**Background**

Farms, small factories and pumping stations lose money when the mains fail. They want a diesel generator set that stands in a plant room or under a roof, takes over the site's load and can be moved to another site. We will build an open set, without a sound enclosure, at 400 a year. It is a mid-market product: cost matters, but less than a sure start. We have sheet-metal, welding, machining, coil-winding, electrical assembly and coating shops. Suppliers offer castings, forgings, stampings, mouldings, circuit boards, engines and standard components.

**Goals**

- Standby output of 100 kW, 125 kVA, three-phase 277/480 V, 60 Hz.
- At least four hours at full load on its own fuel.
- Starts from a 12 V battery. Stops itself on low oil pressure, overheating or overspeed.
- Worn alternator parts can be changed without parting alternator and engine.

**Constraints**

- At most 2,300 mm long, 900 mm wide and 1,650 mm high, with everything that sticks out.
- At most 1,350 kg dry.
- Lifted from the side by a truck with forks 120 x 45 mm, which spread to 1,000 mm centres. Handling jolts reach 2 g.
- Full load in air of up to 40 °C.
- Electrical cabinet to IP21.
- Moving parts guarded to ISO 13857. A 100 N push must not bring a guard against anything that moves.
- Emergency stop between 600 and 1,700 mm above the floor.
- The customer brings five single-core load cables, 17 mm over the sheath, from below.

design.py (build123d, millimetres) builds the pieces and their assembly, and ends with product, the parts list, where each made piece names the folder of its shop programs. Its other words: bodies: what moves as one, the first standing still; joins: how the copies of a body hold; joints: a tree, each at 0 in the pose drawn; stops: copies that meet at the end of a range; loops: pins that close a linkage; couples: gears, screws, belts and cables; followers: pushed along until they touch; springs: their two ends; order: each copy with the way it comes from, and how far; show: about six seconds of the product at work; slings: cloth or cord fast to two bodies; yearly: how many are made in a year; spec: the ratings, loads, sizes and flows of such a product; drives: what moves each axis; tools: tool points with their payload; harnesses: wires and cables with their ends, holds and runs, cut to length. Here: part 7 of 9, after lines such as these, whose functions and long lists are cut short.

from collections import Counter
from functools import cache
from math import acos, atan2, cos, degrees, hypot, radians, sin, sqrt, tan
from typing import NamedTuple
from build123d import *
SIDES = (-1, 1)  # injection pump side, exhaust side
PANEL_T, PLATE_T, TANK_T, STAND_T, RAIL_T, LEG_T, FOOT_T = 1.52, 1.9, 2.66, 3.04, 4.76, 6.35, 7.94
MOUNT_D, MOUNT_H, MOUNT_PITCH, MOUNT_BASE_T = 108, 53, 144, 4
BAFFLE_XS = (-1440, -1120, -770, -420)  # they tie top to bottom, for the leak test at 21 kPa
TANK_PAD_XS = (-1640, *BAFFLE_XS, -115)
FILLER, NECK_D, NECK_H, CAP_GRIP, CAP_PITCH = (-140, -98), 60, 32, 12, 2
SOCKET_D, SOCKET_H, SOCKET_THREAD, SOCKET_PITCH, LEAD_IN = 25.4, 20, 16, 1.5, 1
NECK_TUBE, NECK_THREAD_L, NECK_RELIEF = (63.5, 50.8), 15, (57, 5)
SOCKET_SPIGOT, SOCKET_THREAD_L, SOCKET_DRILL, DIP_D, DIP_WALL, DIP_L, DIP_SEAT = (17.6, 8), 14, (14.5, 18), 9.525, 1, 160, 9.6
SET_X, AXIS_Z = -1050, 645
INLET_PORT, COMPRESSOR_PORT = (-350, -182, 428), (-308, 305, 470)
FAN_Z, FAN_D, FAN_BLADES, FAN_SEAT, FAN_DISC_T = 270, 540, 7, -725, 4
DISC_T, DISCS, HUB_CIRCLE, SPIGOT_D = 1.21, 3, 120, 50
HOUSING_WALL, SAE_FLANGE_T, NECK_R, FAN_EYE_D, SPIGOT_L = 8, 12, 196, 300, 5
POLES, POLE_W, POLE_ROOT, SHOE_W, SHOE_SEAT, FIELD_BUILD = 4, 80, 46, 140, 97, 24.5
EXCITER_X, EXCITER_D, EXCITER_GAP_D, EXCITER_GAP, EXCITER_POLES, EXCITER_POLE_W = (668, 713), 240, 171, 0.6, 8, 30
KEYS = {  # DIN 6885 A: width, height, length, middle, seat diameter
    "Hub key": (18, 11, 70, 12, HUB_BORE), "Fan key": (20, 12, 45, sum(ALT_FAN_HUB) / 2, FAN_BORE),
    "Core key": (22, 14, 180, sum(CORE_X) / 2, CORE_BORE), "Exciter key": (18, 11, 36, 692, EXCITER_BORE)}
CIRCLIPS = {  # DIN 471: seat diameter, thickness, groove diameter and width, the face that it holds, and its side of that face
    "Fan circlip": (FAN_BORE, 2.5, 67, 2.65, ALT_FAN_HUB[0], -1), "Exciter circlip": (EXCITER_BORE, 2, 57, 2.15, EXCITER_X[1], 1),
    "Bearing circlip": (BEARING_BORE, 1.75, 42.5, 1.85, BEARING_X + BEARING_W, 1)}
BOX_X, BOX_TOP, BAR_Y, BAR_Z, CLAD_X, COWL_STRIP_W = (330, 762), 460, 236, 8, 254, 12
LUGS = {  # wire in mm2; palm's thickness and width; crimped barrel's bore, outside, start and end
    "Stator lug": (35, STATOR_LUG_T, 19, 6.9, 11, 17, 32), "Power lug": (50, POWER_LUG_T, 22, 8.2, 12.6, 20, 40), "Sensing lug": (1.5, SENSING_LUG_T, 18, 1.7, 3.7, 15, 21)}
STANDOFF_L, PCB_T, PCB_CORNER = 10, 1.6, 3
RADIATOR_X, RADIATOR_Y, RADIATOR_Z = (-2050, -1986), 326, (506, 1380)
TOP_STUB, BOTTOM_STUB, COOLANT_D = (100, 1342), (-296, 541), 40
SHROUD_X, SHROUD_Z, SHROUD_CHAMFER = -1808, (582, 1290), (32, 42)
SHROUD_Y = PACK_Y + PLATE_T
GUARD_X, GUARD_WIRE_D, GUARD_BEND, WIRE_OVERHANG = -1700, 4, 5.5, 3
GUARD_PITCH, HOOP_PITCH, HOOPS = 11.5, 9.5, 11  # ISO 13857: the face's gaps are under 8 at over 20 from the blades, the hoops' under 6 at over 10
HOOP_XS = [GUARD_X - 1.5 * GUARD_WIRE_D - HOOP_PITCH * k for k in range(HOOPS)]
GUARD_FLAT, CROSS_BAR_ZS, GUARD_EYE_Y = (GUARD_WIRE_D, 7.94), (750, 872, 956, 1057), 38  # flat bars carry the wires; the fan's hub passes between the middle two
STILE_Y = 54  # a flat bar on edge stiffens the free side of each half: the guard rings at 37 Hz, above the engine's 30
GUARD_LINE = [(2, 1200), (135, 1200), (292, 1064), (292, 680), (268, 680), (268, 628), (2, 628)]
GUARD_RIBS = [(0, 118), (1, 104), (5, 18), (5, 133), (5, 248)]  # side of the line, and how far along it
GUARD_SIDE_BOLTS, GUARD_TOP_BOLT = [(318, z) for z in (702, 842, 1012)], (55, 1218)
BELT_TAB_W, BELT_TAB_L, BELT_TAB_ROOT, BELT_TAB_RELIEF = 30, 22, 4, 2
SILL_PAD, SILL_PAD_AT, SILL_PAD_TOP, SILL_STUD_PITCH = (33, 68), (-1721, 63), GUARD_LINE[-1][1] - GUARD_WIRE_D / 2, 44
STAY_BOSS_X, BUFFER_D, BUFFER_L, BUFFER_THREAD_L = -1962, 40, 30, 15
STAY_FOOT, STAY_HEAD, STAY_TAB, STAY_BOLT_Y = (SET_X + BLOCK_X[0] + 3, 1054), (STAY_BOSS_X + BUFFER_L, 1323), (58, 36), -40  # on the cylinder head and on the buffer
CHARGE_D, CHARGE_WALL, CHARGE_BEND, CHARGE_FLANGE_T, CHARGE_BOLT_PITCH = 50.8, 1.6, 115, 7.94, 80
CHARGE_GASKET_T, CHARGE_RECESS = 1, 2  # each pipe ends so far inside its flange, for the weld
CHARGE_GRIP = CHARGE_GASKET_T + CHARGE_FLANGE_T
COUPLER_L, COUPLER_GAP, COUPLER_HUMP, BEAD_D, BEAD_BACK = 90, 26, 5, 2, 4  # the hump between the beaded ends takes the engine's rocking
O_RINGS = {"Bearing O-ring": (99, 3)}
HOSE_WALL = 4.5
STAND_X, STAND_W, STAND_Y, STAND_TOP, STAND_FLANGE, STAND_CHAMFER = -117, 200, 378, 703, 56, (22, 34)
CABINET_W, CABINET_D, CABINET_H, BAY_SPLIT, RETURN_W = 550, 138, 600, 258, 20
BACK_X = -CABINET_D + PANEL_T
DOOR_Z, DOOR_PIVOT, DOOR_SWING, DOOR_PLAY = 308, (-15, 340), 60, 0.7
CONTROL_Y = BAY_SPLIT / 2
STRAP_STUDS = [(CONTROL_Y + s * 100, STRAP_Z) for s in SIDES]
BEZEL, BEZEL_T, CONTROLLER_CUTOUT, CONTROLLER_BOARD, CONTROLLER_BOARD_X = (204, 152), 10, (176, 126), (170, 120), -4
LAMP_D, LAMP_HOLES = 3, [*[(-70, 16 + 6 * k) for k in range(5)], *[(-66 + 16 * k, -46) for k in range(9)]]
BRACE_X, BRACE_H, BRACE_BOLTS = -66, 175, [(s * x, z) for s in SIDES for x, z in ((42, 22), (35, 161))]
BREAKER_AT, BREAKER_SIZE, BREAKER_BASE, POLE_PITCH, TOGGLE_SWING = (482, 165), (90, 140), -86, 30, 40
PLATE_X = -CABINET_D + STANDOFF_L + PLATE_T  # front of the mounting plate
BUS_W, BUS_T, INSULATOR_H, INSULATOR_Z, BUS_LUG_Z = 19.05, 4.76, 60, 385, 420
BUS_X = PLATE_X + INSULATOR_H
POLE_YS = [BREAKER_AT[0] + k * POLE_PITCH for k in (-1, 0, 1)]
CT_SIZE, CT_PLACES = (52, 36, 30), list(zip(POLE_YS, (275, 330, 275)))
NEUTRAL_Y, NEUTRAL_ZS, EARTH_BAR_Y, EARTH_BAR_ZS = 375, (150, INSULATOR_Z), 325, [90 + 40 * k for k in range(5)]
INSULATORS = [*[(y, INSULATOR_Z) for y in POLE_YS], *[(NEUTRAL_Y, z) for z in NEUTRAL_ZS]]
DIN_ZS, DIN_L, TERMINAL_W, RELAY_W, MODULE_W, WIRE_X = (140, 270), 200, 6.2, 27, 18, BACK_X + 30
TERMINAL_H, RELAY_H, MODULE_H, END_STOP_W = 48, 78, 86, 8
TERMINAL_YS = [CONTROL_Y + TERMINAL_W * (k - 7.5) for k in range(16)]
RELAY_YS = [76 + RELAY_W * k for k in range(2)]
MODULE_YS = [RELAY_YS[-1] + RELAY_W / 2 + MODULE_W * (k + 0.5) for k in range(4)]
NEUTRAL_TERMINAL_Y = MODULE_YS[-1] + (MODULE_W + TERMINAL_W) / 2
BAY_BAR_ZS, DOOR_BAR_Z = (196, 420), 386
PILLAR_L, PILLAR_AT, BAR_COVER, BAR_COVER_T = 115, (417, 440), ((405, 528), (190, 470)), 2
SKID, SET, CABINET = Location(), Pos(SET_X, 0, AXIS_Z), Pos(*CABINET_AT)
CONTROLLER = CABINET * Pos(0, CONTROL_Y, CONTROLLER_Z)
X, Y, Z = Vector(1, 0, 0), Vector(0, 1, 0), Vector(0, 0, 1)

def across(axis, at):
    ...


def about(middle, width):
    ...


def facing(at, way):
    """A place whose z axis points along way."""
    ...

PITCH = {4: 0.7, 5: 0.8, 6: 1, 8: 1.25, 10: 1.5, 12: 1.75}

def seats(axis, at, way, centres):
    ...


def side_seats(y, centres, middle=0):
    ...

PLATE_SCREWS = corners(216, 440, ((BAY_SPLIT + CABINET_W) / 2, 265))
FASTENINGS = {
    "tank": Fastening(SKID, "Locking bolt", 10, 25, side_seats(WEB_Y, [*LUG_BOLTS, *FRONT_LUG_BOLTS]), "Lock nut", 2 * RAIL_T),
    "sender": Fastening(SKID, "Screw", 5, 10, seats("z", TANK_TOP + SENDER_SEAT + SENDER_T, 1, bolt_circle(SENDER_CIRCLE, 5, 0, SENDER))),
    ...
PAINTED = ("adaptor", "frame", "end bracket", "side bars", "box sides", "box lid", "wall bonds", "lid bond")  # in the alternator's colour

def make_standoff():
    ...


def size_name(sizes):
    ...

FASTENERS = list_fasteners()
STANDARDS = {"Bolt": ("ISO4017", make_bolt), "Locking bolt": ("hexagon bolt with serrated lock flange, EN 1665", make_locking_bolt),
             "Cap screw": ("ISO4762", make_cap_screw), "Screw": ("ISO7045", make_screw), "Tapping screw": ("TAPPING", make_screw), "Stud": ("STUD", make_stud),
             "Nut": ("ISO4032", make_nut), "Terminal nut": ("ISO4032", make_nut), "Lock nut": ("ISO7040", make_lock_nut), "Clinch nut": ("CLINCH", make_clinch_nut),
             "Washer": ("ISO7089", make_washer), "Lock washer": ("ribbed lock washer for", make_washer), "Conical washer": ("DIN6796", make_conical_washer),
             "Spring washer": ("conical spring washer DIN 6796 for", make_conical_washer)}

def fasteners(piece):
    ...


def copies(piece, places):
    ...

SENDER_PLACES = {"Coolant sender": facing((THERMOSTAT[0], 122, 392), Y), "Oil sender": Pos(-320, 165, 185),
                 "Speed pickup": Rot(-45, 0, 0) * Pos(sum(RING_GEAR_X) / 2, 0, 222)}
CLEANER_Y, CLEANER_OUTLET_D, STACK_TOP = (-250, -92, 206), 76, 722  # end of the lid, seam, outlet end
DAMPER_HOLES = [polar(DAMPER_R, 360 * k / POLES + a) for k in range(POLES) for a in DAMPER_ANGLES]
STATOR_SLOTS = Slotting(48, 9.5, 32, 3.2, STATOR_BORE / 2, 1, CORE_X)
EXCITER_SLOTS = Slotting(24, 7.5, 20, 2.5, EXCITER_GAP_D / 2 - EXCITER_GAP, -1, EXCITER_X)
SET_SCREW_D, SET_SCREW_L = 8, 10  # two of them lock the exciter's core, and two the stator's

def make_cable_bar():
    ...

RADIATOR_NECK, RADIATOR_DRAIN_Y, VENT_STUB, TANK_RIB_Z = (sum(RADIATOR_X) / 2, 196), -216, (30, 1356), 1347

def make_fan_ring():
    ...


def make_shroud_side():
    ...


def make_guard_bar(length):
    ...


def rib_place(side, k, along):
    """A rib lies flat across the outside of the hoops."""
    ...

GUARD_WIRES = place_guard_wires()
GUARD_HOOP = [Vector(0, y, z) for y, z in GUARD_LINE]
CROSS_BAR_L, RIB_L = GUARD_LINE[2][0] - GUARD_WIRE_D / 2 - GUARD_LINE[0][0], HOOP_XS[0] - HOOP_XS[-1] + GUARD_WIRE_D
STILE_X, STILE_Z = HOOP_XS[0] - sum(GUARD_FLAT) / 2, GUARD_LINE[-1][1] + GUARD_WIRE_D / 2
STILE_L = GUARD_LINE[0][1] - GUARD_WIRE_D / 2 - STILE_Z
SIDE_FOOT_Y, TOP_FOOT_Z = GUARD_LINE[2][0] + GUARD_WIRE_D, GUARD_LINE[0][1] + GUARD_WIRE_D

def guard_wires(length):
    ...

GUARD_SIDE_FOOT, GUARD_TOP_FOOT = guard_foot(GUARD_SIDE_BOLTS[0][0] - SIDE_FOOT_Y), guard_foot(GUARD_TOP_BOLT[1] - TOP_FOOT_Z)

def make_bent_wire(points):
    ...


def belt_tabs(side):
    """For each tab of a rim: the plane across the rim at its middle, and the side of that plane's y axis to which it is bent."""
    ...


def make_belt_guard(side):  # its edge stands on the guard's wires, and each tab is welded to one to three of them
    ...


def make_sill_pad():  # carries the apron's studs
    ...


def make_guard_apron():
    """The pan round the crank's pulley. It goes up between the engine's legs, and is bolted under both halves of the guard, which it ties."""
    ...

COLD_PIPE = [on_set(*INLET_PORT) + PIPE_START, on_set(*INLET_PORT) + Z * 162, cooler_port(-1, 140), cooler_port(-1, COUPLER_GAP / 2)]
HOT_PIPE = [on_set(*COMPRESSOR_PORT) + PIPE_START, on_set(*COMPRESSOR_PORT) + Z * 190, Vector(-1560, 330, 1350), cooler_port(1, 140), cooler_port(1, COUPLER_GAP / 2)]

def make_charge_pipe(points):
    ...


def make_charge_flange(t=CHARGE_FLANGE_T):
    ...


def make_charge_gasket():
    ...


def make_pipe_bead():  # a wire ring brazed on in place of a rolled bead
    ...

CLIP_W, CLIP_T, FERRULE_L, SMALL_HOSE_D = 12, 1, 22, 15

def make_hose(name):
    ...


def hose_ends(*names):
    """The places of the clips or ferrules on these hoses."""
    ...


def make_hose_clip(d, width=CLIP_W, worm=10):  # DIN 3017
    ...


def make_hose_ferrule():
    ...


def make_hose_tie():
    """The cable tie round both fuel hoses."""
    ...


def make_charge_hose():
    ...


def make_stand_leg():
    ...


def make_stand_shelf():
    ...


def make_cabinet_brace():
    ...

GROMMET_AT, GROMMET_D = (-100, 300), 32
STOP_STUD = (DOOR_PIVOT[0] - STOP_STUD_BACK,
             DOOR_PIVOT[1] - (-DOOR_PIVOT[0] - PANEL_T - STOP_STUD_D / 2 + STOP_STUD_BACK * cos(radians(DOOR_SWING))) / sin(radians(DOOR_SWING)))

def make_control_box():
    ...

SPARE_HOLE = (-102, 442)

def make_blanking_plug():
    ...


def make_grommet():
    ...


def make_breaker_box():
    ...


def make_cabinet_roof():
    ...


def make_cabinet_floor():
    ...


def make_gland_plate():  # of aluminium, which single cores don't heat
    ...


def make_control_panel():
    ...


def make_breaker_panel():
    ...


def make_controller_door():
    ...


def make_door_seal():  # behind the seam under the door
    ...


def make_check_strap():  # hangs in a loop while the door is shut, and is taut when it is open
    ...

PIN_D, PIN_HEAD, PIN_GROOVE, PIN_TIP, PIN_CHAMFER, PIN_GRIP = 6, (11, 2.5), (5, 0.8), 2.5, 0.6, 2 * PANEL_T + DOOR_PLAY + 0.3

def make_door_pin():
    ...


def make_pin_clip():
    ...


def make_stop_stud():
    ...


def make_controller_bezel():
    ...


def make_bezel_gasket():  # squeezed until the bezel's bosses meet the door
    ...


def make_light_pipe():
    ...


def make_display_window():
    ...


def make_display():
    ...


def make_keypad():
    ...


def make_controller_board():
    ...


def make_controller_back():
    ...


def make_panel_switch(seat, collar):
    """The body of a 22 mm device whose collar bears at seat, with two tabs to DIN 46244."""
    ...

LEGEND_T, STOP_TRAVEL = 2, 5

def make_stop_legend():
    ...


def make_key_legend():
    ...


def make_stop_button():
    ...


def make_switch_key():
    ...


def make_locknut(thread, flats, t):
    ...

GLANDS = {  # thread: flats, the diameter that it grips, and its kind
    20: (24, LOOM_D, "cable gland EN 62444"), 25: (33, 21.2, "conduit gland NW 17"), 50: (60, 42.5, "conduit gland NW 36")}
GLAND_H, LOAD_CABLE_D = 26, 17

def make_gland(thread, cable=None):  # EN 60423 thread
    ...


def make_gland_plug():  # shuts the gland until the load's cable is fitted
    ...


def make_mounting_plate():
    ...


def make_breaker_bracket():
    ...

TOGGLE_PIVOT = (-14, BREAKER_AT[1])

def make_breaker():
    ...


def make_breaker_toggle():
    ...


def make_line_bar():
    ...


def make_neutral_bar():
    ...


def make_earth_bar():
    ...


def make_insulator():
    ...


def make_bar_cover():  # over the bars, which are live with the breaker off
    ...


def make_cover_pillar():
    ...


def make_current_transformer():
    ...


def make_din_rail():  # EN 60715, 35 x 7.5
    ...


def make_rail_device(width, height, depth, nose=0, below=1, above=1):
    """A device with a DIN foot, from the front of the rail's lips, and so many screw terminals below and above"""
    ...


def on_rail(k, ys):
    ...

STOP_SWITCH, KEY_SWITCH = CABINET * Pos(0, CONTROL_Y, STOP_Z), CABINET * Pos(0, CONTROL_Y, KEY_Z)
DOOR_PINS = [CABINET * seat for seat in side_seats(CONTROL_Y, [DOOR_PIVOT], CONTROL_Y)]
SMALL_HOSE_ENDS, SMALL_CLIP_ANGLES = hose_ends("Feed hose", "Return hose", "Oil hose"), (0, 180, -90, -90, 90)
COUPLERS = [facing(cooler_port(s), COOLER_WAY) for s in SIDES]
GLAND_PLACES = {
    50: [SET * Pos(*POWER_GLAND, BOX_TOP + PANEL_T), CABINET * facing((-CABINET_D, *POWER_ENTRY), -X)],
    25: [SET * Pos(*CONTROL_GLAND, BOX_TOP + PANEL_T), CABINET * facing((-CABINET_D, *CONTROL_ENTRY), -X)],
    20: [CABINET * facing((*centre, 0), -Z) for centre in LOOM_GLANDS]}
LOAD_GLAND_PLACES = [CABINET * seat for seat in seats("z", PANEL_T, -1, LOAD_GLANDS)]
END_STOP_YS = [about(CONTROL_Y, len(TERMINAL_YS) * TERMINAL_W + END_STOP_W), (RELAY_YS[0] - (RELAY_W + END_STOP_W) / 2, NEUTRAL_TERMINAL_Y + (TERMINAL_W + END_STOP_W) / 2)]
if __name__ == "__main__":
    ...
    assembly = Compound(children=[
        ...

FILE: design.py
        Pos(SHROUD_X, 0, AXIS_Z + FAN_Z) * make_fan_ring(),  # Fan ring-1
        *copies(make_shroud_side(), [Pos(0, s * (SHROUD_Y + PANEL_T / 2), 0) for s in SIDES]),  # Shroud side
        *copies(make_bent_wire(GUARD_HOOP), [Pos(x, 0, 0) * Rot(0, 0, a) for a in (180, 0) for x in HOOP_XS]),  # Guard hoop
        *copies(make_bent_wire(GUARD_SIDE_FOOT), [Pos(0, 0, z) * Rot(a, 0, 0) * Pos(0, SIDE_FOOT_Y, 0) for a in (180, 0) for _, z in GUARD_SIDE_BOLTS]),  # Guard side foot
        *copies(make_bent_wire(GUARD_TOP_FOOT), [Pos(0, s * GUARD_TOP_BOLT[0], TOP_FOOT_Z) * Rot(90, 0, 0) for s in SIDES]),  # Guard top foot
        *copies(make_guard_bar(RIB_L), [rib_place(s, *rib) for s in SIDES for rib in GUARD_RIBS]),  # Guard rib
        *copies(make_guard_bar(CROSS_BAR_L), [Pos(HOOP_XS[0], s * GUARD_LINE[0][0], z) * Rot(-90 * s, 0, 0) for s in SIDES for z in CROSS_BAR_ZS]),  # Guard cross bar
        *copies(make_guard_bar(STILE_L), [Pos(STILE_X, s * STILE_Y, STILE_Z) * Rot(0, 0, 90) for s in SIDES]),  # Guard stile
        *guard_wires(250),  # Guard wire 250
        *guard_wires(399),  # Guard wire 399
        *guard_wires(409),  # Guard wire 409
        *guard_wires(471),  # Guard wire 471
        *guard_wires(481),  # Guard wire 481
        *guard_wires(491),  # Guard wire 491
        *guard_wires(501),  # Guard wire 501
        *guard_wires(511),  # Guard wire 511
        *guard_wires(521),  # Guard wire 521
        *guard_wires(531),  # Guard wire 531
        *guard_wires(541),  # Guard wire 541
        *guard_wires(550),  # Guard wire 550
        *guard_wires(560),  # Guard wire 560
        *guard_wires(570),  # Guard wire 570
        *guard_wires(578),  # Guard wire 578
        *copies(make_sill_pad(), [Pos(SILL_PAD_AT[0], s * SILL_PAD_AT[1], SILL_PAD_TOP) for s in SIDES]),  # Sill pad
        SKID * make_guard_apron(),  # Guard apron-1
        SKID * make_belt_guard(-1),  # Near belt guard-1
        SKID * make_belt_guard(1),  # Belt guard-1
        SKID * make_charge_pipe(COLD_PIPE),  # Cold charge pipe-1
        SKID * make_charge_pipe(HOT_PIPE),  # Hot charge pipe-1
        *copies(make_charge_flange(), [SET * Pos(*port) * Pos(0, 0, CHARGE_GASKET_T) for port in (INLET_PORT, COMPRESSOR_PORT)]),  # Charge flange
        *copies(make_charge_gasket(), [SET * Pos(*port) for port in (INLET_PORT, COMPRESSOR_PORT)]),  # Charge gasket
        *copies(make_pipe_bead(), [place * Pos(0, 0, COUPLER_GAP / 2 + BEAD_BACK) for place in COUPLERS]),  # Pipe bead
        *copies(make_charge_hose(), COUPLERS),  # Charge hose
        *copies(make_hose_clip(CHARGE_D + 2 * HOSE_WALL), [place * Pos(0, 0, z) for place in COUPLERS for z in about(-CLIP_W / 2, COUPLER_L - CLIP_W - 16)]),  # Charge hose clip
        SKID * make_hose("Top hose"),  # Top hose-1
        SKID * make_hose("Bottom hose"),  # Bottom hose-1
        *copies(make_hose_clip(COOLANT_D + 2 * HOSE_WALL), hose_ends("Top hose", "Bottom hose")),  # Coolant hose clip
        SKID * make_hose("Intake hose"),  # Intake hose-1
        *copies(make_hose_clip(CLEANER_OUTLET_D + 2 * HOSE_WALL), hose_ends("Intake hose")),  # Intake hose clip
        SKID * make_hose("Vent hose"),  # Vent hose-1
        SKID * make_hose("Feed hose"),  # Feed hose-1
        SKID * make_hose("Return hose"),  # Return hose-1
        SKID * make_hose("Oil hose"),  # Oil hose-1
        *copies(make_hose_ferrule(), SMALL_HOSE_ENDS[::2]),  # Hose ferrule
        SKID * make_hose_tie(),  # Hose tie-1
        *copies(make_hose_clip(SMALL_HOSE_D, 9, 7), [place * Rot(0, 0, a) for place, a in zip((*hose_ends("Vent hose"), *SMALL_HOSE_ENDS[1::2]), SMALL_CLIP_ANGLES)]),  # Small hose clip

        *copies(make_stand_leg(), [Pos(STAND_X, 0, 0) * Rot(0, 0, a) for a in (180, 0)]),  # Stand leg
        CABINET * make_stand_shelf(),  # Stand shelf-1
        *copies(make_cabinet_brace(), [CABINET * Pos(BRACE_X, y, 0) * Rot(0, 0, a) for y, a in ((0, 0), (CABINET_W, 180))]),  # Cabinet brace
        CABINET * make_cabinet_floor(),  # Cabinet floor-1
        CABINET * make_control_box(),  # Control box-1
        CABINET * make_breaker_box(),  # Breaker box-1
        CABINET * Pos(0, 0, CABINET_H - PANEL_T) * make_cabinet_roof(),  # Cabinet roof-1
        CABINET * make_control_panel(),  # Control panel-1
        CABINET * make_breaker_panel(),  # Breaker panel-1
        CABINET * make_controller_door(),  # Controller door-1
        CABINET * Pos(0, CONTROL_Y, DOOR_Z) * make_door_seal(),  # Door seal-1
        *copies(make_check_strap(), [CABINET * Pos(0, y, 0) for y, _ in STRAP_STUDS]),  # Check strap
        *copies(make_door_pin(), DOOR_PINS),  # Door pin
        *copies(make_pin_clip(), [place * Pos(0, 0, -PIN_GRIP - 0.75) for place in DOOR_PINS]),  # Pin clip
        *copies(make_stop_stud(), [CABINET * seat * Rot(180, 0, 0) for seat in side_seats(CONTROL_Y, [STOP_STUD], CONTROL_Y)]),  # Stop stud
        CABINET * seats("y", 0, -1, [SPARE_HOLE])[0] * make_blanking_plug(),  # Blanking plug-1
        CABINET * seats("y", BAY_SPLIT, 1, [GROMMET_AT])[0] * make_grommet(),  # Grommet-1
        CONTROLLER * make_controller_bezel(),  # Controller bezel-1
        CONTROLLER * make_bezel_gasket(),  # Bezel gasket-1
        CONTROLLER * make_display_window(),  # Display window-1
        *copies(make_light_pipe(), [CONTROLLER * Pos(0, *centre) for centre in LAMP_HOLES]),  # Light pipe
        CONTROLLER * make_keypad(),  # Keypad-1
        CONTROLLER * Plane(X * CONTROLLER_BOARD_X, x_dir=-Y, z_dir=-X).location * make_controller_board(),  # Controller board-1
        CONTROLLER * make_display(),  # Display-1
        CONTROLLER * make_controller_back(),  # Controller back-1
        STOP_SWITCH * across("x", 0).location * make_stop_legend(),  # Stop legend-1
        STOP_SWITCH * make_panel_switch(LEGEND_T, 20),  # Stop switch-1
        STOP_SWITCH * make_stop_button(),  # Stop button-1
        KEY_SWITCH * make_key_legend(),  # Key legend-1
        KEY_SWITCH * make_panel_switch(LEGEND_T, 16),  # Key switch-1
        KEY_SWITCH * make_switch_key(),  # Switch key-1
        *copies(make_locknut(22, 27, 6), [place * facing((-PANEL_T, 0, 0), -X) for place in (STOP_SWITCH, KEY_SWITCH)]),  # Switch nut
        *copies(make_gland(50), GLAND_PLACES[50]),  # Gland M50
        CABINET * make_gland_plate(),  # Gland plate-1
        *copies(make_gland(25, LOAD_CABLE_D), LOAD_GLAND_PLACES),  # Load gland
        *copies(make_gland_plug(), LOAD_GLAND_PLACES),  # Gland plug
        *copies(make_gland(25), GLAND_PLACES[25]),  # Gland M25
        *copies(make_gland(20), GLAND_PLACES[20]),  # Gland M20
        *copies(make_locknut(50, 58, 5), [place * Pos(0, 0, -PANEL_T - 5) for place in GLAND_PLACES[50]]),  # Gland nut M50
        *copies(make_locknut(25, 30, 4), [place * Pos(0, 0, -PANEL_T - 4) for place in GLAND_PLACES[25]]),  # Gland nut M25
        *copies(make_locknut(25, 30, 4), [place * Pos(0, 0, -STAND_T - 4) for place in LOAD_GLAND_PLACES]),  # Gland nut M25
        *copies(make_locknut(20, 24, 4), [place * Pos(0, 0, -PANEL_T - 4) for place in GLAND_PLACES[20]]),  # Gland nut M20
        SKID * make_hose("Power conduit"),  # Power conduit-1
        SKID * make_hose("Control conduit"),  # Control conduit-1
        *copies(make_standoff(), [CABINET * seat for seat in seats("x", -CABINET_D, 1, PLATE_SCREWS)]),  # Standoff
        CABINET * make_mounting_plate(),  # Mounting plate-1
        CABINET * make_breaker_bracket(),  # Breaker bracket-1
        CABINET * make_breaker(),  # Breaker-1
        CABINET * Pos(TOGGLE_PIVOT[0], *BREAKER_AT) * Rot(0, -TOGGLE_SWING / 2, 0) * make_breaker_toggle(),  # Breaker toggle-1
        *copies(make_insulator(), [CABINET * seat for seat in seats("x", PLATE_X, 1, INSULATORS)]),  # Insulator
        *copies(make_line_bar(), [CABINET * Pos(BUS_X, y, 0) for y in POLE_YS]),  # Line bar
        *copies(make_current_transformer(), [CABINET * Pos(BUS_X, y, z) for y, z in CT_PLACES]),  # Current transformer
        CABINET * Pos(BUS_X, NEUTRAL_Y, 0) * make_neutral_bar(),  # Neutral bar-1
        CABINET * Pos(PLATE_X, EARTH_BAR_Y, 0) * make_earth_bar(),  # Earth bar-1

        CABINET * facing((PLATE_X, *PILLAR_AT), X) * make_cover_pillar(),  # Cover pillar-1
        CABINET * make_bar_cover(),  # Bar cover-1
        *copies(make_din_rail(), [CABINET * Pos(BACK_X, CONTROL_Y, z) for z in DIN_ZS]),  # DIN rail
        *copies(make_rail_device(TERMINAL_W, TERMINAL_H, 40), [*on_rail(0, TERMINAL_YS), *on_rail(1, [NEUTRAL_TERMINAL_Y])]),  # Terminal
        *copies(make_rail_device(MODULE_W, MODULE_H, 44, 60), on_rail(1, MODULE_YS[:1])),  # Control breaker
        *copies(make_rail_device(MODULE_W, MODULE_H, 44, 60), on_rail(1, MODULE_YS[1:])),  # Metering breaker
        *copies(make_rail_device(RELAY_W, RELAY_H, 52, below=4, above=0), on_rail(1, RELAY_YS)),  # Relay
        *copies(make_rail_device(END_STOP_W, 45, 28, below=0, above=0), [place for k, ys in enumerate(END_STOP_YS) for place in on_rail(k, ys)]),  # End stop
        *copies(make_cable_bar(), [CABINET * Pos(BACK_X, CONTROL_Y, z) for z in BAY_BAR_ZS]),  # Cable bar
        CABINET * Pos(-PANEL_T, CONTROL_Y, DOOR_BAR_Z) * Rot(0, 0, 180) * make_cable_bar(),  # Cable bar-5

        *fasteners("Bolt M6x16"),  # Bolt M6x16
        *fasteners("Bolt M6x80"),  # Bolt M6x80
        *fasteners("Bolt M8x16"),  # Bolt M8x16
        *fasteners("Bolt M8x20"),  # Bolt M8x20
        *fasteners("Bolt M8x25"),  # Bolt M8x25
        *fasteners("Bolt M8x30"),  # Bolt M8x30
        *fasteners("Bolt M10x20"),  # Bolt M10x20
        *fasteners("Bolt M10x25"),  # Bolt M10x25
        *fasteners("Bolt M12x30"),  # Bolt M12x30
        *fasteners("Brass bolt M10x55"),  # Brass bolt M10x55
        *fasteners("Brass nut M10"),  # Brass nut M10
        *fasteners("Cap screw M10x25, thread lock"),  # Cap screw M10x25, thread lock
        *fasteners("Clinch nut M4"),  # Clinch nut M4
        *fasteners("Clinch nut M5"),  # Clinch nut M5
        *fasteners("Clinch nut M6"),  # Clinch nut M6
        *fasteners("Conical washer M10"),  # Conical washer M10
        *fasteners("Lock nut M5"),  # Lock nut M5
        *fasteners("Lock nut M6"),  # Lock nut M6
        *fasteners("Lock nut M8"),  # Lock nut M8
        *fasteners("Lock nut M10"),  # Lock nut M10
        *fasteners("Lock washer M6"),  # Lock washer M6
        *fasteners("Lock washer M8"),  # Lock washer M8
        *fasteners("Lock washer M10"),  # Lock washer M10
        *fasteners("Lock washer M12"),  # Lock washer M12
        *fasteners("Locking bolt M6x12"),  # Locking bolt M6x12
        *fasteners("Locking bolt M6x20"),  # Locking bolt M6x20
        *fasteners("Locking bolt M8x16"),  # Locking bolt M8x16
        *fasteners("Locking bolt M8x20"),  # Locking bolt M8x20
        *fasteners("Locking bolt M8x20, painted"),  # Locking bolt M8x20, painted
        *fasteners("Locking bolt M8x20, thread lock"),  # Locking bolt M8x20, thread lock
        *fasteners("Locking bolt M10x20"),  # Locking bolt M10x20
        *fasteners("Locking bolt M10x25"),  # Locking bolt M10x25
        *fasteners("Locking bolt M10x30, painted"),  # Locking bolt M10x30, painted
        *fasteners("Locking bolt M10x35"),  # Locking bolt M10x35
        *fasteners("Locking bolt M12x25, thread lock"),  # Locking bolt M12x25, thread lock
        *fasteners("Locking bolt M12x30"),  # Locking bolt M12x30
        *fasteners("Locking bolt M12x30, thread lock"),  # Locking bolt M12x30, thread lock
        *fasteners("Locking bolt M12x35, painted"),  # Locking bolt M12x35, painted
        *fasteners("Nut M6"),  # Nut M6
        *fasteners("Nut M8"),  # Nut M8
        *fasteners("Nut M10"),  # Nut M10
        *fasteners("Nut M12"),  # Nut M12
        *fasteners("Screw M4x8, thread lock"),  # Screw M4x8, thread lock
        *fasteners("Screw M4x20, thread lock"),  # Screw M4x20, thread lock
        *fasteners("Screw M5x10, thread lock"),  # Screw M5x10, thread lock
        *fasteners("Screw M5x10, thread lock, painted"),  # Screw M5x10, thread lock, painted
        *fasteners("Screw M5x25"),  # Screw M5x25
        *fasteners("Spring washer M5"),  # Spring washer M5
        *fasteners("Spring washer M8"),  # Spring washer M8
        *fasteners("Stud M5x12"),  # Stud M5x12
        *fasteners("Stud M6x16"),  # Stud M6x16
        *fasteners("Stud M6x16, painted"),  # Stud M6x16, painted
        *fasteners("Tapping screw 2.9x9.5"),  # Tapping screw 2.9x9.5
        *fasteners("Tapping screw 4.2x9.5"),  # Tapping screw 4.2x9.5
        *fasteners("Washer M6"),  # Washer M6
        *fasteners("Washer M8"),  # Washer M8
        *fasteners("Washer M10"),  # Washer M10
    ])


# ---------------------------------------------------------------- Pieces

BLUE, GREY, BASALT, DARK, BLACK, ENGINE_GREY = "#12277d paint", "#70767b paint", "#585e62 paint", "#43474a paint", "#151516 paint", "#8b9195 paint"
S235, DC01, ZINC, CORE_STEEL = "mild steel S235", "steel DC01", "zinc steel", "electrical steel M400-50A"
ENGINE = "diesel engine 4.5 L, 4 cylinders, turbocharged, 118 kW at 1800 rpm, SAE 3 / 11.5, 12 V starter with its own relay, senders, speed pickup and fused loom"
CLEANER, HAND_PUMP = "dry air cleaner 10 in with band and rain cap", "lever pump for sump oil"
RADIATOR, COOLER = "radiator 62 kW", "charge air cooler 15 kW"
BREAKER = "moulded-case circuit breaker 3-pole 160 A 480 V 25 kA with 12 V shunt trip"
STOP, KEY = "emergency stop 22 mm, 40 mm head, twist release, 1 NC 10 A", "key switch 22 mm, 2 positions, 10 A"


def made(material, finish, *names, **more):
    return {name: {"folder": name.lower().replace(" ", "_"), "material": material, "finish": finish, **more} for name in names}


def bought(what, finish, grams, material="steel", **more):
    return {"bought": what, "finish": finish, "grams": grams, "material": material, **more}


def thread(d, pitch, start, end, male=False):
    return {"male": male, "d": d, "pitch": pitch, "from": list(start), "to": list(end)}


def tapped(name, below):
    """The threads that take a fastening's screws, from so far below its seats."""
    f = FASTENINGS[name]
    return [thread(f.d, PITCH[f.d], (seat * Pos(0, 0, -below)).position, (seat * Pos(0, 0, -f.length - 3)).position) for seat in f.seats]


def hose(what, finish, grams, material):
    return bought(what, finish, grams, material, flexible=True)


def standard(f):
    coat = BLACK if f.fastening == "apron" else BASALT  # a stud is coated with its sheet
    look = {"finish": "brass", "material": "brass"} if "Brass" in f.piece else {"finish": GREY if f.fastening in PAINTED else coat if f.kind == "Stud" else ZINC}
    own = {"material": "steel", "threads": [thread(f.sizes[0], PITCH[f.sizes[0]], Z * 0, Z * -f.sizes[1], True)]} if f.kind == "Locking bolt" else {}
    return {"bought": f"{STANDARDS[f.kind][0]} {size_name(f.sizes)}", **look, **own}


PIECES = {
    **made(S235, BLUE, "Skid tray", "Fork pocket", "Front cross member", "Rear cross member", "Tank bottom", "Tank top", "Tank side", "Tank stiffener", "Tank lug",
           "Sender ring", "Battery tray"),
    **made(S235, BLUE, "Tank socket", threads=[thread(SOCKET_THREAD, SOCKET_PITCH, Z * SOCKET_H, Z * (SOCKET_H - SOCKET_THREAD_L))]),
    **made(S235, BLUE, "Filler neck", threads=[thread(NECK_D, CAP_PITCH, Z * NECK_H, Z * (NECK_H - NECK_THREAD_L), True)]),
    **made(S235, "steel", "Tank baffle", "Dip tube"),
    **made(S235, ZINC, "Battery clamp", "Disc clamp ring", "Charge flange", "Cold charge pipe", "Hot charge pipe", "Pipe bead"),
    **made(S235, DARK, "Near engine leg", "Far engine leg", "Engine sole"),
    **made(S235, ENGINE_GREY, "Cleaner bracket"),
    **made(S235, GREY, "Frame barrel", "Frame flange", "Frame rear ring", "Near alternator foot", "Far alternator foot", "Belly plate", "Side bar", "Lifting lug", "Terminal post"),
    **made(S235, BASALT, "Stand leg", "Stand shelf", "Cabinet brace"),
    **made(DC01, GREY, "Outlet grille", "Box front wall", "Cable bar", "Box rear wall", "Box side", "Box lid", "Front cowl", "Cowl strip", "Near lower panel", "Far lower panel", "Inlet grille"),
    **made(DC01, BASALT, "Cabinet floor", "Control box", "Breaker box", "Cabinet roof", "Control panel", "Breaker panel", "Controller door"),
    **made(DC01, DARK, "Rear cap"),
    **made(S235, BLACK, "Near radiator post", "Far radiator post", "Radiator beam", "Radiator stay", "Upper belt plate", "Lower belt plate"),
    **made(S235, BLACK, "Guard hoop", "Guard side foot", "Guard top foot", "Guard rib", "Guard cross bar", "Guard stile", "Sill pad", *[f"Guard wire {wire.length}" for wire in GUARD_WIRES]),
    **made(DC01, BLACK, "Pack side", "Fan shroud", "Fan ring", "Shroud side", "Guard apron", "Near belt guard", "Belt guard", "Charger plate", "Core guard"),
    **made("stainless steel 304", "stainless steel", "Heat guard", "Manifold shield"),
    **made(DC01, ZINC, "Mounting plate", "Breaker bracket"),
    **made("steel C45", "steel", "Rotor shaft", "Support rod"),
    **made("steel C45", "blackened steel", "Drive hub"),
    **made("structural steel S355", "blackened steel", "Drive disc"),
    **made("free-cutting steel 11SMnPb30", ZINC, "Door pin"),
    **made("cast iron", GREY, "Fan housing", "End bracket"),
    **made("aluminium A356", "aluminium", "Alternator fan"),
    **made("aluminium 5052-H32", "aluminium", "Diode plate", "Gland plate"),
    **made("aluminium 6063-T6", "#a8452f paint", "Coil wedge"),
    **made("aluminium 6063-T6", "aluminium", "Heat bar"),
    **made("aramid paper", "#e8dfc0 plastic", "Pole liner", "Wedge liner", "Stator slot liner", "Exciter slot liner", "Exciter field liner", "Exciter end sheet"),
    **made("pultruded GRP", "#c9b26a plastic", "Stator slot wedge", "Exciter slot wedge"),
    **made("BMC", "black plastic", "Pole cap"),
    **made("rubber EPDM", "black rubber", "Lead grommet", "Door seal"),
    **made(CORE_STEEL, "steel", "Rotor core", "Stator core", "Exciter rotor core", "Exciter stator core"),
    **made("copper winding", "copper", "Field coil", "Stator winding", "Exciter winding", "Exciter coil"),
    **made("copper ETP", "copper", "Damper plate", "Damper bar"),
    **made("copper ETP", "tin", "Star link", "Line bar", "Neutral bar", "Earth bar"),
    **made("G10 laminate", "#9aa56b plastic", "Rectifier disc", "Terminal board"),
    **made("FR4", "green plastic", "Regulator board", "Controller board"),
    **made("ABS", "#aebbcb plastic", "Controller bezel"),
    **made("ABS", "black plastic", "Controller back"),
    **made("acrylic", "clear", "Display window"),
    **made("PC V0", "clear", "Bar cover"),
    **made("silicone", "#ddd6bd plastic", "Keypad"),
    **made("rubber NBR", "black rubber", "Sender gasket", "Tank pad"),
    **made("aramid paper", "#4f7a62 plastic", "Charge gasket"),  # aramid fibre jointing
    **made("foam", "black rubber", "Battery mat", "Bezel gasket"),  # closed-cell EPDM sponge

    "Engine block": bought(ENGINE, ENGINE_GREY, 151000, "cast iron", threads=tapped("engine legs", LEG_T) + tapped("block earth", 0) + tapped("belt plates", STAND_T)),
    "Flywheel housing": bought(ENGINE, ENGINE_GREY, 36000, "cast iron", threads=tapped("adaptor", SAE_FLANGE_T) + tapped("cleaner bracket", RAIL_T) + tapped("oil pump", 6)),
    "Cylinder head": bought(ENGINE, ENGINE_GREY, 52000, "cast iron", threads=tapped("cold pipe", CHARGE_GRIP) + tapped("stay foot", FOOT_T)),
    "Rocker cover": bought(ENGINE, ENGINE_GREY, 1200, "aluminium"),
    "Oil pan": bought(ENGINE, ENGINE_GREY, 7000),
    "Injection pump": bought(ENGINE, ENGINE_GREY, 7000),
    "Lift pump": bought(ENGINE, ENGINE_GREY, 700, "aluminium"),
    "Boost hose": bought(ENGINE, ENGINE_GREY, 30, "PA12"),
    "Filter hose": bought(ENGINE, "#565b64 paint", 60, "PA12"),
    **{name: bought(ENGINE, ENGINE_GREY, grams) for name, grams in {
        "Supply line": 60, "Filter line": 35, "Return line": 75, "Leak-off line": 140, "Turbo feed line": 60, "Turbo drain line": 125, "Charger strap": 120}.items()},
    "Fuel filter paper": bought(ENGINE, "#e3cf94 paint", 110, "card"),
    "Oil filter paper": bought(ENGINE, "#e3cf94 paint", 160, "card"),
    "Crank seal": bought(ENGINE, "black rubber", 25, "rubber FKM"),
    **{name: bought(ENGINE, "brass", grams) for name, grams in {"Main shells": 90, "End main shells": 50, "Rod shells": 110}.items()},
    "Filter head": bought(ENGINE, ENGINE_GREY, 800, "aluminium"),
    "Filter collar": bought(ENGINE, "#4c5054 plastic", 150, "PA6"),
    "Fuel filter": bought(ENGINE, "white paint", 400),
    "Oil filter": bought(ENGINE, "white paint", 450),
    "Dipstick": bought(ENGINE, ZINC, 150),
    "Turbocharger": bought(ENGINE, ENGINE_GREY, 11000, "cast iron", threads=tapped("hot pipe", CHARGE_GRIP) + tapped("heat guard", PANEL_T) + tapped("manifold shield", PANEL_T)),
    "Starter": bought(ENGINE, ENGINE_GREY, 6000),
    "Charger": bought(ENGINE, "aluminium", 2900, "aluminium"),
    "Charger pulley": bought(ENGINE, ZINC, 800),
    "Fan hub": bought(ENGINE, BLACK, 4000, threads=tapped("fan", FAN_DISC_T)),
    "Fan belt": bought(ENGINE, "black rubber", 150, "rubber EPDM"),
    "Crankshaft": bought(ENGINE, "steel", 42000),
    "Flywheel": bought(ENGINE, "steel", 37000, "cast iron", threads=tapped("discs", DISCS * DISC_T)),
    "Connecting rod": bought(ENGINE, "steel", 1200),
    "Piston": bought(ENGINE, "aluminium", 1200, "aluminium"),
    **{name: bought(ENGINE, "steel", grams) for name, grams in {
        "Piston ring": 22, "Head gasket": 450, "Ring gear": 1800, "Starter pinion": 280, "Crank gear": 670, "Camshaft": 3950, "Cam gear": 4100, "Cam pinion": 440, "Idler gear": 480,
        "Injection gear": 770, "Push rod": 190, "Rocker shaft": 1200, "Rocker": 85, "Inlet valve": 100, "Exhaust valve": 90, "Injector": 160, "Turbo rotor": 320, "Water impeller": 220,
        "Lube pump": 600, "Oil strainer": 480, "Main cap": 1200, "End main cap": 600, "Rod cap": 420, "Piston pin": 570, "Flywheel bolt": 70, "Injection rotor": 790,
        "Starter armature": 1550, "Charger rotor": 2150}.items()},
    **{name: bought(ENGINE, "brass", 80, "brass") for name in ("Thermostat", *SENDER_PLACES)},
    "Valve spring": bought(ENGINE, "blackened steel", 42, "spring steel"),
    "Open valve spring": bought(ENGINE, "blackened steel", 42, "spring steel"),
    "Engine loom": bought(ENGINE, "black plastic", 450, "PA6"),
    "Loom sleeve": bought("wrap-round heat sleeve 14 x 310, aluminised glass cloth, self-adhesive seam, for 650 C radiant", "aluminium", 20, "fabric"),
    "Cooling fan": bought("pusher fan 540 mm, 7 blades on a steel centre", "#3b3b3e plastic", 2400, "PA6-GF30"),
    "Air cleaner": bought(CLEANER, "#4d525a plastic", 2000, "PP"),
    "Cleaner lid": bought(CLEANER, "#4d525a plastic", 900, "PP"),
    "Filter element": bought(CLEANER, "#e3cf94 paint", 1300, "card"),
    "Element pad": bought(CLEANER, "black rubber", 40, "rubber EPDM"),
    "Cleaner band": bought(CLEANER, "#d9d3ae paint", 900, threads=tapped("cleaner band", RAIL_T)),
    "Rain cap": bought(CLEANER, "#4d525a plastic", 350, "PP"),
    "Rain cap clip": bought(CLEANER, ZINC, 70),
    "Oil pump": bought(HAND_PUMP, ZINC, 1500),
    "Oil pump sleeve": bought(HAND_PUMP, DARK, 90),
    "Oil pump lever": bought(HAND_PUMP, ZINC, 100),
    "Radiator": bought(RADIATOR, BLACK, 24000, "aluminium",
                       threads=[*tapped("radiator sides", PLATE_T), thread(10, PITCH[10], *[(x, STAY_BOLT_Y, STAY_HEAD[1]) for x in (STAY_BOSS_X, STAY_BOSS_X - BUFFER_THREAD_L - 3)]),
                                thread(42, 2, (*RADIATOR_NECK, RADIATOR_Z[1] + 26), (*RADIATOR_NECK, RADIATOR_Z[1] + 14), True)]),
    "Radiator cap": bought("pressure cap M42x2, 1 bar", ZINC, 90, threads=[thread(42, 2, Z * 0, Z * -8)]),
    "Charge cooler": bought(COOLER, BLACK, 12000, "aluminium", threads=tapped("cooler sides", PLATE_T + PANEL_T)),
    "Cooler elbow": bought(COOLER, "aluminium", 350, "aluminium"),
    "Vibration mount": bought("bell mount 108 x 53, M12, rubber core, 350 kg", ZINC, 1100, threads=[thread(12, PITCH[12], Z * MOUNT_H, Z * (MOUNT_H - 26))]),
    "Filler cap": bought("vented fuel cap M60x2 with gasket", "#55595d plastic", 90, "PA6", threads=[thread(NECK_D, CAP_PITCH, Z * -CAP_GRIP, Z * 0)]),
    "Tank plug": bought("sealing plug DIN 7604 M16x1.5", BLUE, 40, threads=[thread(SOCKET_THREAD, SOCKET_PITCH, Z * 0, Z * -12, True)]),
    "Sealing washer": bought("copper sealing washer DIN 7603 A 16x20x1.5", "copper", 1.5, "copper"),
    "Hose tail": bought("hose tail M16x1.5 for 8 mm hose", ZINC, 55, threads=[thread(SOCKET_THREAD, SOCKET_PITCH, Z * 0, Z * -12, True)]),
    "Level sender": bought("fuel level sender 175 mm, 5-hole flange, 10-180 ohm", "stainless steel", 250, "stainless steel 304"),
    "Battery": bought("starter battery 12 V 100 Ah 925 A", "black plastic", 24000, "PP"),
    "Plus post clamp": bought("battery post clamp, plus, with M8 stud", "nickel", 90, "brass"),
    "Minus post clamp": bought("battery post clamp, minus, with M8 stud", "nickel", 90, "brass"),
    "Post cover": bought("push-on cover for a battery post clamp", "#b5281e rubber", 22, "TPE"),
    "Loom clip": bought("cable P-clip 10 mm for M6", ZINC, 7),
    **{key: bought(f"parallel key DIN 6885 A {w}x{h}x{length}", "steel", round(w * h * length * 0.0075)) for key, (w, h, length, _, _) in KEYS.items()},
    **{name: bought(f"circlip DIN 471 {d}x{t}", "blackened steel", round(d * t / 8), "spring steel", flexible=True) for name, (d, t, *_) in CIRCLIPS.items()},
    **{name: {"bought": f"crimp cable lug {mm2} mm2 for M10, tinned", "finish": "nickel", "material": "copper"} for name, (mm2, *_) in LUGS.items()},
    "Fused tap": bought("voltage tap terminal for an M10 stud, with fuse 2 A 690 V 70 kA", "#9a9da0 plastic", 30, "PA6"),
    "Metering tap": bought("voltage tap terminal for an M10 stud, with fuse 6 A 690 V 70 kA", "#9a9da0 plastic", 30, "PA6"),
    "Stud spacer": bought("tinned copper spacer ring 20 x 10.5 x 5", "tin", 10, "copper"),
    "Exciter magnet": bought("block magnet NdFeB N35UH 45 x 10 x 3, for 180 C", "steel", 10, "NdFeB"),
    "Rectifier spacer": bought("round spacer 12.7 x 6.7 x 18", ZINC, 13),
    "Radiator spacer": bought("round spacer 14 x 10.5 x 15", ZINC, 8),
    "Radiator washer": bought("large washer ISO 7093 10.5 x 30 x 2.5", ZINC, 12),
    "Radiator bush": bought("flanged rubber bush 30 x 20 x 14", "black rubber", 5, "rubber EPDM"),
    "Stay buffer": bought("rubber buffer mount 40 x 30, steel ends with M10 stud and M10 hole", "black rubber", 105,
                          threads=[thread(10, PITCH[10], Z * 0, Z * -BUFFER_THREAD_L, True), thread(10, PITCH[10], Z * BUFFER_L, Z * (BUFFER_L - BUFFER_THREAD_L))]),
    "Varistor": bought("disc varistor 20 mm 320 V with M5 eyelets", "#2d4f9e plastic", 9, "cast epoxy"),
    "Thermal pad": bought("thermal pad 50 x 19 x 2.5, 3 W/mK, 5 kV", "#8fa3b8 rubber", 5, "silicone"),
    "Lead bush": bought("ribbed cable bush for a 12 mm hole, heat resistant", "black rubber", 2, "silicone"),
    "Set screw, thread lock": {"bought": f"ISO4026 M{SET_SCREW_D}x{SET_SCREW_L}"},
    "Forward diode": bought("stud diode 40 A 1200 V, cathode to stud", "nickel", 17, "copper", threads=[thread(6, PITCH[6], Z * 0, Z * -10, True)]),
    "Reverse diode": bought("stud diode 40 A 1200 V, anode to stud", "nickel", 17, "copper", threads=[thread(6, PITCH[6], Z * 0, Z * -10, True)]),
    "Bearing inner ring": {"bought": "BEARING 6309"},
    "Bearing outer ring": {"bought": "BEARING 6309"},
    **{name: {"bought": f"ORING {bore}x{cord}", "material": "rubber FKM"} for name, (bore, cord) in O_RINGS.items()},
    "Standoff": {"bought": f"STANDOFF M4x{STANDOFF_L}"},
    "Stop stud": {"bought": "STUD M5x12"},
    "Check strap": bought("polyester webbing strap 15 mm with two M5 eyelets", "black fabric", 6, "fabric"),
    "Pin clip": {"bought": "DIN6799 5"},
    "Charge hose": hose("silicone hump hose 51 x 90", "#c4c9d2 plastic", 90, "silicone"),
    "Top hose": hose("coolant hose 40 bore, upper", "#565b64 rubber", 450, "rubber EPDM"),
    "Bottom hose": hose("coolant hose 40 bore, lower", "#565b64 rubber", 750, "rubber EPDM"),
    "Intake hose": hose("air intake hose 76 bore", "#3d3f43 rubber", 650, "rubber EPDM"),
    "Vent hose": hose("coolant vent hose 8 bore", "#d8dade plastic", 90, "silicone"),
    "Feed hose": hose("fuel hose 8 bore, feed", "#3d3f43 rubber", 55, "rubber NBR"),
    "Return hose": hose("fuel hose 8 bore, return", "#3d3f43 rubber", 55, "rubber NBR"),
    "Oil hose": hose("oil hose 8 bore", "#3d3f43 rubber", 130, "rubber NBR"),
    "Power conduit": hose("flexible conduit 36 bore", "#2c2d30 plastic", 180, "TPE"),
    "Control conduit": hose("flexible conduit 17 bore", "#2c2d30 plastic", 60, "TPE"),
    "Charge hose clip": bought("hose clip DIN 3017 50-70", "stainless steel", 30),
    "Coolant hose clip": bought("hose clip DIN 3017 40-60", "stainless steel", 28),
    "Intake hose clip": bought("hose clip DIN 3017 70-90", "stainless steel", 36),
    "Small hose clip": bought("hose clip DIN 3017 10-16", "stainless steel", 12),
    "Hose ferrule": bought("crimp ferrule for 8 mm hose", ZINC, 12),
    "Hose tie": bought("cable tie 4.8 x 160", "#d9dadb plastic", 1, "PA6", flexible=True),
    "Display": bought("graphic LCD module 128 x 64, 3.3 V 0.2 W", "#8e9a92 plastic", 40, "glass"),
    "Light pipe": bought("ribbed press-in light pipe 3 x 12", "clear", 0.1, "PC"),
    "Stop legend": bought("emergency stop legend disc 85 mm", "#e6bf2c plastic", 12, "PC"),
    "Stop switch": bought(STOP, "#b5432f plastic", 45, "PA6", threads=[thread(22, 1, X * LEGEND_T, X * -14, True)]),
    "Stop button": bought(STOP, "#d2402e plastic", 20, "PA6"),
    "Key switch": bought(KEY, BLACK, 60, "zinc", threads=[thread(22, 1, X * LEGEND_T, X * -14, True)]),
    "Key legend": bought("legend plate for a 22 mm switch", "#d9dadb plastic", 2, "PC"),
    "Switch key": bought(KEY, "black plastic", 20, "PA6"),
    "Switch nut": bought("ring nut M22x1", "black plastic", 3, "PA6", threads=[thread(22, 1, Z * 0, Z * 6)]),
    **{f"Gland M{d}": bought(f"{GLANDS[d][2]} M{d}x1.5", "black plastic", 2 * d - 28, "PA6", threads=[thread(d, 1.5, Z * 0, Z * -10, True)]) for d in GLANDS},
    **{f"Gland nut M{d}": bought(f"gland locknut M{d}x1.5", "black plastic", d // 6, "PA6", threads=[thread(d, 1.5, Z * 0, Z * 4)]) for d in GLANDS},
    "Load gland": bought("cable gland EN 62444 M25x1.5", "black plastic", 20, "PA6", threads=[thread(25, 1.5, Z * 0, Z * -10, True)]),
    "Gland plug": bought("sealing plug for cable gland M25", "black plastic", 4, "PA6"),
    "Blanking plug": bought("blanking plug 12.5", "black plastic", 1, "PA6"),
    "Grommet": bought("grommet 32 x 3", "black rubber", 5, "rubber EPDM"),
    "Breaker": bought(BREAKER, "#c9ccd2 plastic", 1500, "BMC", threads=tapped("line terminals", BUS_T) + tapped("load terminals", 0) + tapped("bar cover", BAR_COVER_T)),
    "Breaker toggle": bought(BREAKER, "#8c8f92 plastic", 15, "PA6"),
    "Insulator": bought("standoff insulator 60 mm, M8, 1 kV", "#8c2a1e plastic", 70, "BMC",
                        threads=[thread(8, PITCH[8], Z * 0, Z * 18), thread(8, PITCH[8], Z * INSULATOR_H, Z * (INSULATOR_H - 18))]),
    "Cover pillar": bought("insulating pillar 115 mm with M4 inserts", "black plastic", 20, "PA6-GF30",
                           threads=[thread(4, PITCH[4], Z * 0, Z * 12), thread(4, PITCH[4], Z * PILLAR_L, Z * (PILLAR_L - 12))]),
    "Current transformer": bought("current transformer 200/5 A for bar 20x5, with bar clamp", "black plastic", 180, "PC"),
    "DIN rail": bought("DIN rail 35 x 7.5 x 200", ZINC, 65),
    "Terminal": bought("clip-on terminal block 4 mm2 32 A", "#9a9da0 plastic", 10, "PA6"),
    "Control breaker": bought("clip-on miniature circuit breaker 1-pole 10 A 277 V", "#d9dadb plastic", 115, "PA6"),
    "Metering breaker": bought("clip-on miniature circuit breaker 1-pole 1 A 277 V", "#d9dadb plastic", 115, "PA6"),
    "Relay": bought("clip-on relay 12 V 30 A with socket", "#33363a plastic", 90, "PA6"),
    "End stop": bought("clip-on end stop for DIN rail", "#9a9da0 plastic", 8, "PA6"),
    **{f.piece: standard(f) for f in FASTENERS},
    "Conical washer M10": bought("conical spring washer 10.5 x 16 x 1.5", ZINC, 1.4, "spring steel"),
}


# ---------------------------------------------------------------- Joins

def named(piece, *numbers):
    """The copies 1 to n of a piece, or m to n."""
    return [f"{piece}-{k}" for k in range(numbers[0] if len(numbers) > 1 else 1, numbers[-1] + 1)]


def firsts(*pieces):
    return [f"{piece}-1" for piece in pieces]


def fitted(*names, kind=None):
    return [f.copy for f in FASTENERS if f.fastening in names and kind in (None, f.kind)]


def joined(how, host, others):
    return [[other, host, how] for other in others]


def hose_joins(line, grip, spigot):
    outside, inside = ("crimp", "crimp") if "ferrule" in grip else ("clamp", "press")
    return [[grip, line, outside], [spigot, line, inside]]


def guard_half(side):
    """The hoops, cross bars, stile, ribs, feet, belt guard and sill pad of one half of the guard."""
    k = SIDES.index(side) + 1
    counts = {"Guard hoop": HOOPS, "Guard cross bar": len(CROSS_BAR_ZS), "Guard rib": len(GUARD_RIBS), "Guard side foot": len(GUARD_SIDE_BOLTS)}
    hoops, bars, ribs, feet = (named(piece, k * count)[-count:] for piece, count in counts.items())
    return hoops, bars, f"Guard stile-{k}", ribs, [*feet, f"Guard top foot-{k}"], "Belt guard-1" if side > 0 else "Near belt guard-1", f"Sill pad-{k}"


def upright_wires(side, at=None):
    """The upright wires of a half of the guard; with at, only those that pass that height."""
    return [wire.copy for wire in GUARD_WIRES if side * wire.place.position.Y > 0 and (at is None or 0 < at - wire.place.position.Z < wire.length)]


def wires_under_tabs(side):
    """The upright wires that pass under the flat of a rim's tabs."""
    middles = [plane.from_local_coords((GUARD_X, way * (BELT_TAB_L + PANEL_T) / 2)) for plane, way in belt_tabs(side)]
    return [wire.copy for wire in GUARD_WIRES if any(abs(at.Y - wire.place.position.Y) < GUARD_PITCH and 0 < at.Z - wire.place.position.Z < wire.length for at in middles)]


def sill_studs(side):
    return [f.copy for f in FASTENERS if (f.fastening, f.kind) == ("apron", "Stud") and side * f.place.position.Y > 0]


def guard_joins(side):  # resistance welds at the crossings; the studs are clinched
    hoops, bars, stile, ribs, feet, rim, sill = guard_half(side)
    return [*joined("weld", hoops[0], upright_wires(side)),
            *[join for bar, z in zip(bars, CROSS_BAR_ZS) for join in joined("weld", bar, upright_wires(side, z))],
            *[join for hoop in hoops for join in joined("weld", hoop, [*feet, *ribs])],
            *joined("weld", stile, [*bars, hoops[1]]), *joined("weld", rim, wires_under_tabs(side)),
            *joined("weld", sill, [hoop for hoop, x in zip(hoops, HOOP_XS) if abs(x - SILL_PAD_AT[0]) < SILL_PAD[0] / 2]), *joined("press", sill, sill_studs(side))]


CLINCHED = {"box rear": "Belly plate-1", "guard": "Fan shroud-1", "battery clamps": "Battery tray-1", "control panel": "Control box-1", "door": "Control box-1",
            "breaker panel": "Breaker box-1", "breaker": "Breaker bracket-1", "earth bar": "Mounting plate-1",
            "over charger": "Upper belt plate-1", "under charger": "Lower belt plate-1"}
BOX_NUTS = {wall: [f for f in FASTENERS if f.fastening in ("box sides", "box lid") and f.kind == "Clinch nut" and abs(f.place.position.X - SET_X - x) < RETURN_W]
            for wall, x in zip(firsts("Box front wall", "Box rear wall"), BOX_X)}
STUDDED = {"wall bonds": "Box front wall-1", "lid bond": "Box lid-1", "gland plate": "Cabinet floor-1",
           "rails": "Control box-1", "bay straps": "Control box-1", "bay bond": "Control box-1", "door straps": "Controller door-1",
           "control bond": "Control panel-1", "breaker bond": "Breaker panel-1"}
HOSE_GRIPS = {  # hose: its clips or ferrules, and its spigots
    "Charge hose-1": (named("Charge hose clip", 2), ["Cooler elbow-1", "Cold charge pipe-1"]),
    "Charge hose-2": (named("Charge hose clip", 3, 4), ["Cooler elbow-2", "Hot charge pipe-1"]),
    "Top hose-1": (named("Coolant hose clip", 2), firsts("Radiator", "Cylinder head")),
    "Bottom hose-1": (named("Coolant hose clip", 3, 4), firsts("Radiator", "Engine block")),
    "Intake hose-1": (named("Intake hose clip", 2), firsts("Air cleaner", "Turbocharger")),
    "Vent hose-1": (named("Small hose clip", 2), firsts("Radiator", "Cylinder head")),
    "Feed hose-1": (["Hose ferrule-1", "Small hose clip-3"], ["Hose tail-1", "Flywheel housing-1"]),
    "Return hose-1": (["Hose ferrule-2", "Small hose clip-4"], ["Hose tail-2", "Flywheel housing-1"]),
    "Oil hose-1": (["Hose ferrule-3", "Small hose clip-5"], firsts("Oil pump", "Oil pan"))}
TANK_BAFFLES, TANK_PADS = named("Tank baffle", len(BAFFLE_XS)), named("Tank pad", len(TANK_PAD_XS))
FRAME_PARTS = [*firsts("Frame flange", "Frame rear ring", "Near alternator foot", "Far alternator foot", "Lifting lug"), *named("Side bar", 2), *named("Terminal post", 2)]
WINDINGS = {  # winding: its core, slot liners and wedges
    f"{name} winding-1": (core, named(f"{name} slot liner", s.count), named(f"{name} slot wedge", s.count))
    for name, core, s in (("Stator", "Stator core-1", STATOR_SLOTS), ("Exciter", "Exciter rotor core-1", EXCITER_SLOTS))}
POLE_LINERS, POLE_CAPS, POLE_RODS, WEDGE_LINERS, COIL_WEDGES = (named(piece, 2 * POLES) for piece in ("Pole liner", "Pole cap", "Support rod", "Wedge liner", "Coil wedge"))
FIELD_LINERS, EXCITER_COILS = (named(piece, EXCITER_POLES) for piece in ("Exciter field liner", "Exciter coil"))
DIODE_COPIES = [*named("Forward diode", 3), *named("Reverse diode", 3)]
SET_SCREWS = named("Set screw, thread lock", 4)
LIGHT_PIPES = named("Light pipe", len(LAMP_HOLES))
RAIL_DEVICES = {"DIN rail-1": ["End stop-1", *named("Terminal", len(TERMINAL_YS)), "End stop-2"],
                "DIN rail-2": ["End stop-3", *named("Relay", 2), "Control breaker-1", *named("Metering breaker", 3), f"Terminal-{len(TERMINAL_YS) + 1}", "End stop-4"]}

JOINS = [
    *joined("weld", "Skid tray-1", named("Fork pocket", 2)),
    *joined("weld", "Tank bottom-1", [*named("Tank side", 2), *TANK_BAFFLES, "Tank top-1", "Tank socket-4"]),
    *joined("weld", "Tank top-1", [*named("Tank side", 2), *TANK_BAFFLES, *named("Tank socket", 3), *named("Tank lug", 4), *firsts("Filler neck", "Sender ring", "Tank stiffener")]),
    *joined("glue", "Skid tray-1", TANK_PADS),  # self-adhesive
    *[[f"Dip tube-{k}", f"Tank socket-{k}", "solder"] for k in (1, 2, 3)],  # brazed by torch
    ["Loom sleeve-1", "Engine loom-1", "glue"],  # self-adhesive
    ["Engine sole-1", "Near engine leg-1", "weld"], ["Engine sole-2", "Far engine leg-1", "weld"],
    *joined("press", "Rotor shaft-1", firsts("Drive hub", "Alternator fan", "Rotor core", "Exciter rotor core", "Bearing inner ring")),  # shrunk on hot
    *[join for plate in named("Damper plate", 2) for join in joined("solder", plate, named("Damper bar", len(DAMPER_HOLES)))],  # brazed by torch
    *joined("glue", "Rotor core-1", [*POLE_LINERS, *POLE_RODS]),  # on all windings this is impregnating varnish
    *[join for k in range(POLES) for join in joined("glue", f"Field coil-{k + 1}", [*POLE_LINERS[2 * k:2 * k + 2], *POLE_CAPS[k::POLES], *WEDGE_LINERS[k::POLES]])],
    *[[piece, liner, "glue"] for piece, liner in zip((*COIL_WEDGES, *EXCITER_COILS), (*WEDGE_LINERS, *FIELD_LINERS))],
    *joined("glue", "Exciter stator core-1", [*FIELD_LINERS, *named("Exciter magnet", 2), *named("Exciter end sheet", 2)]),
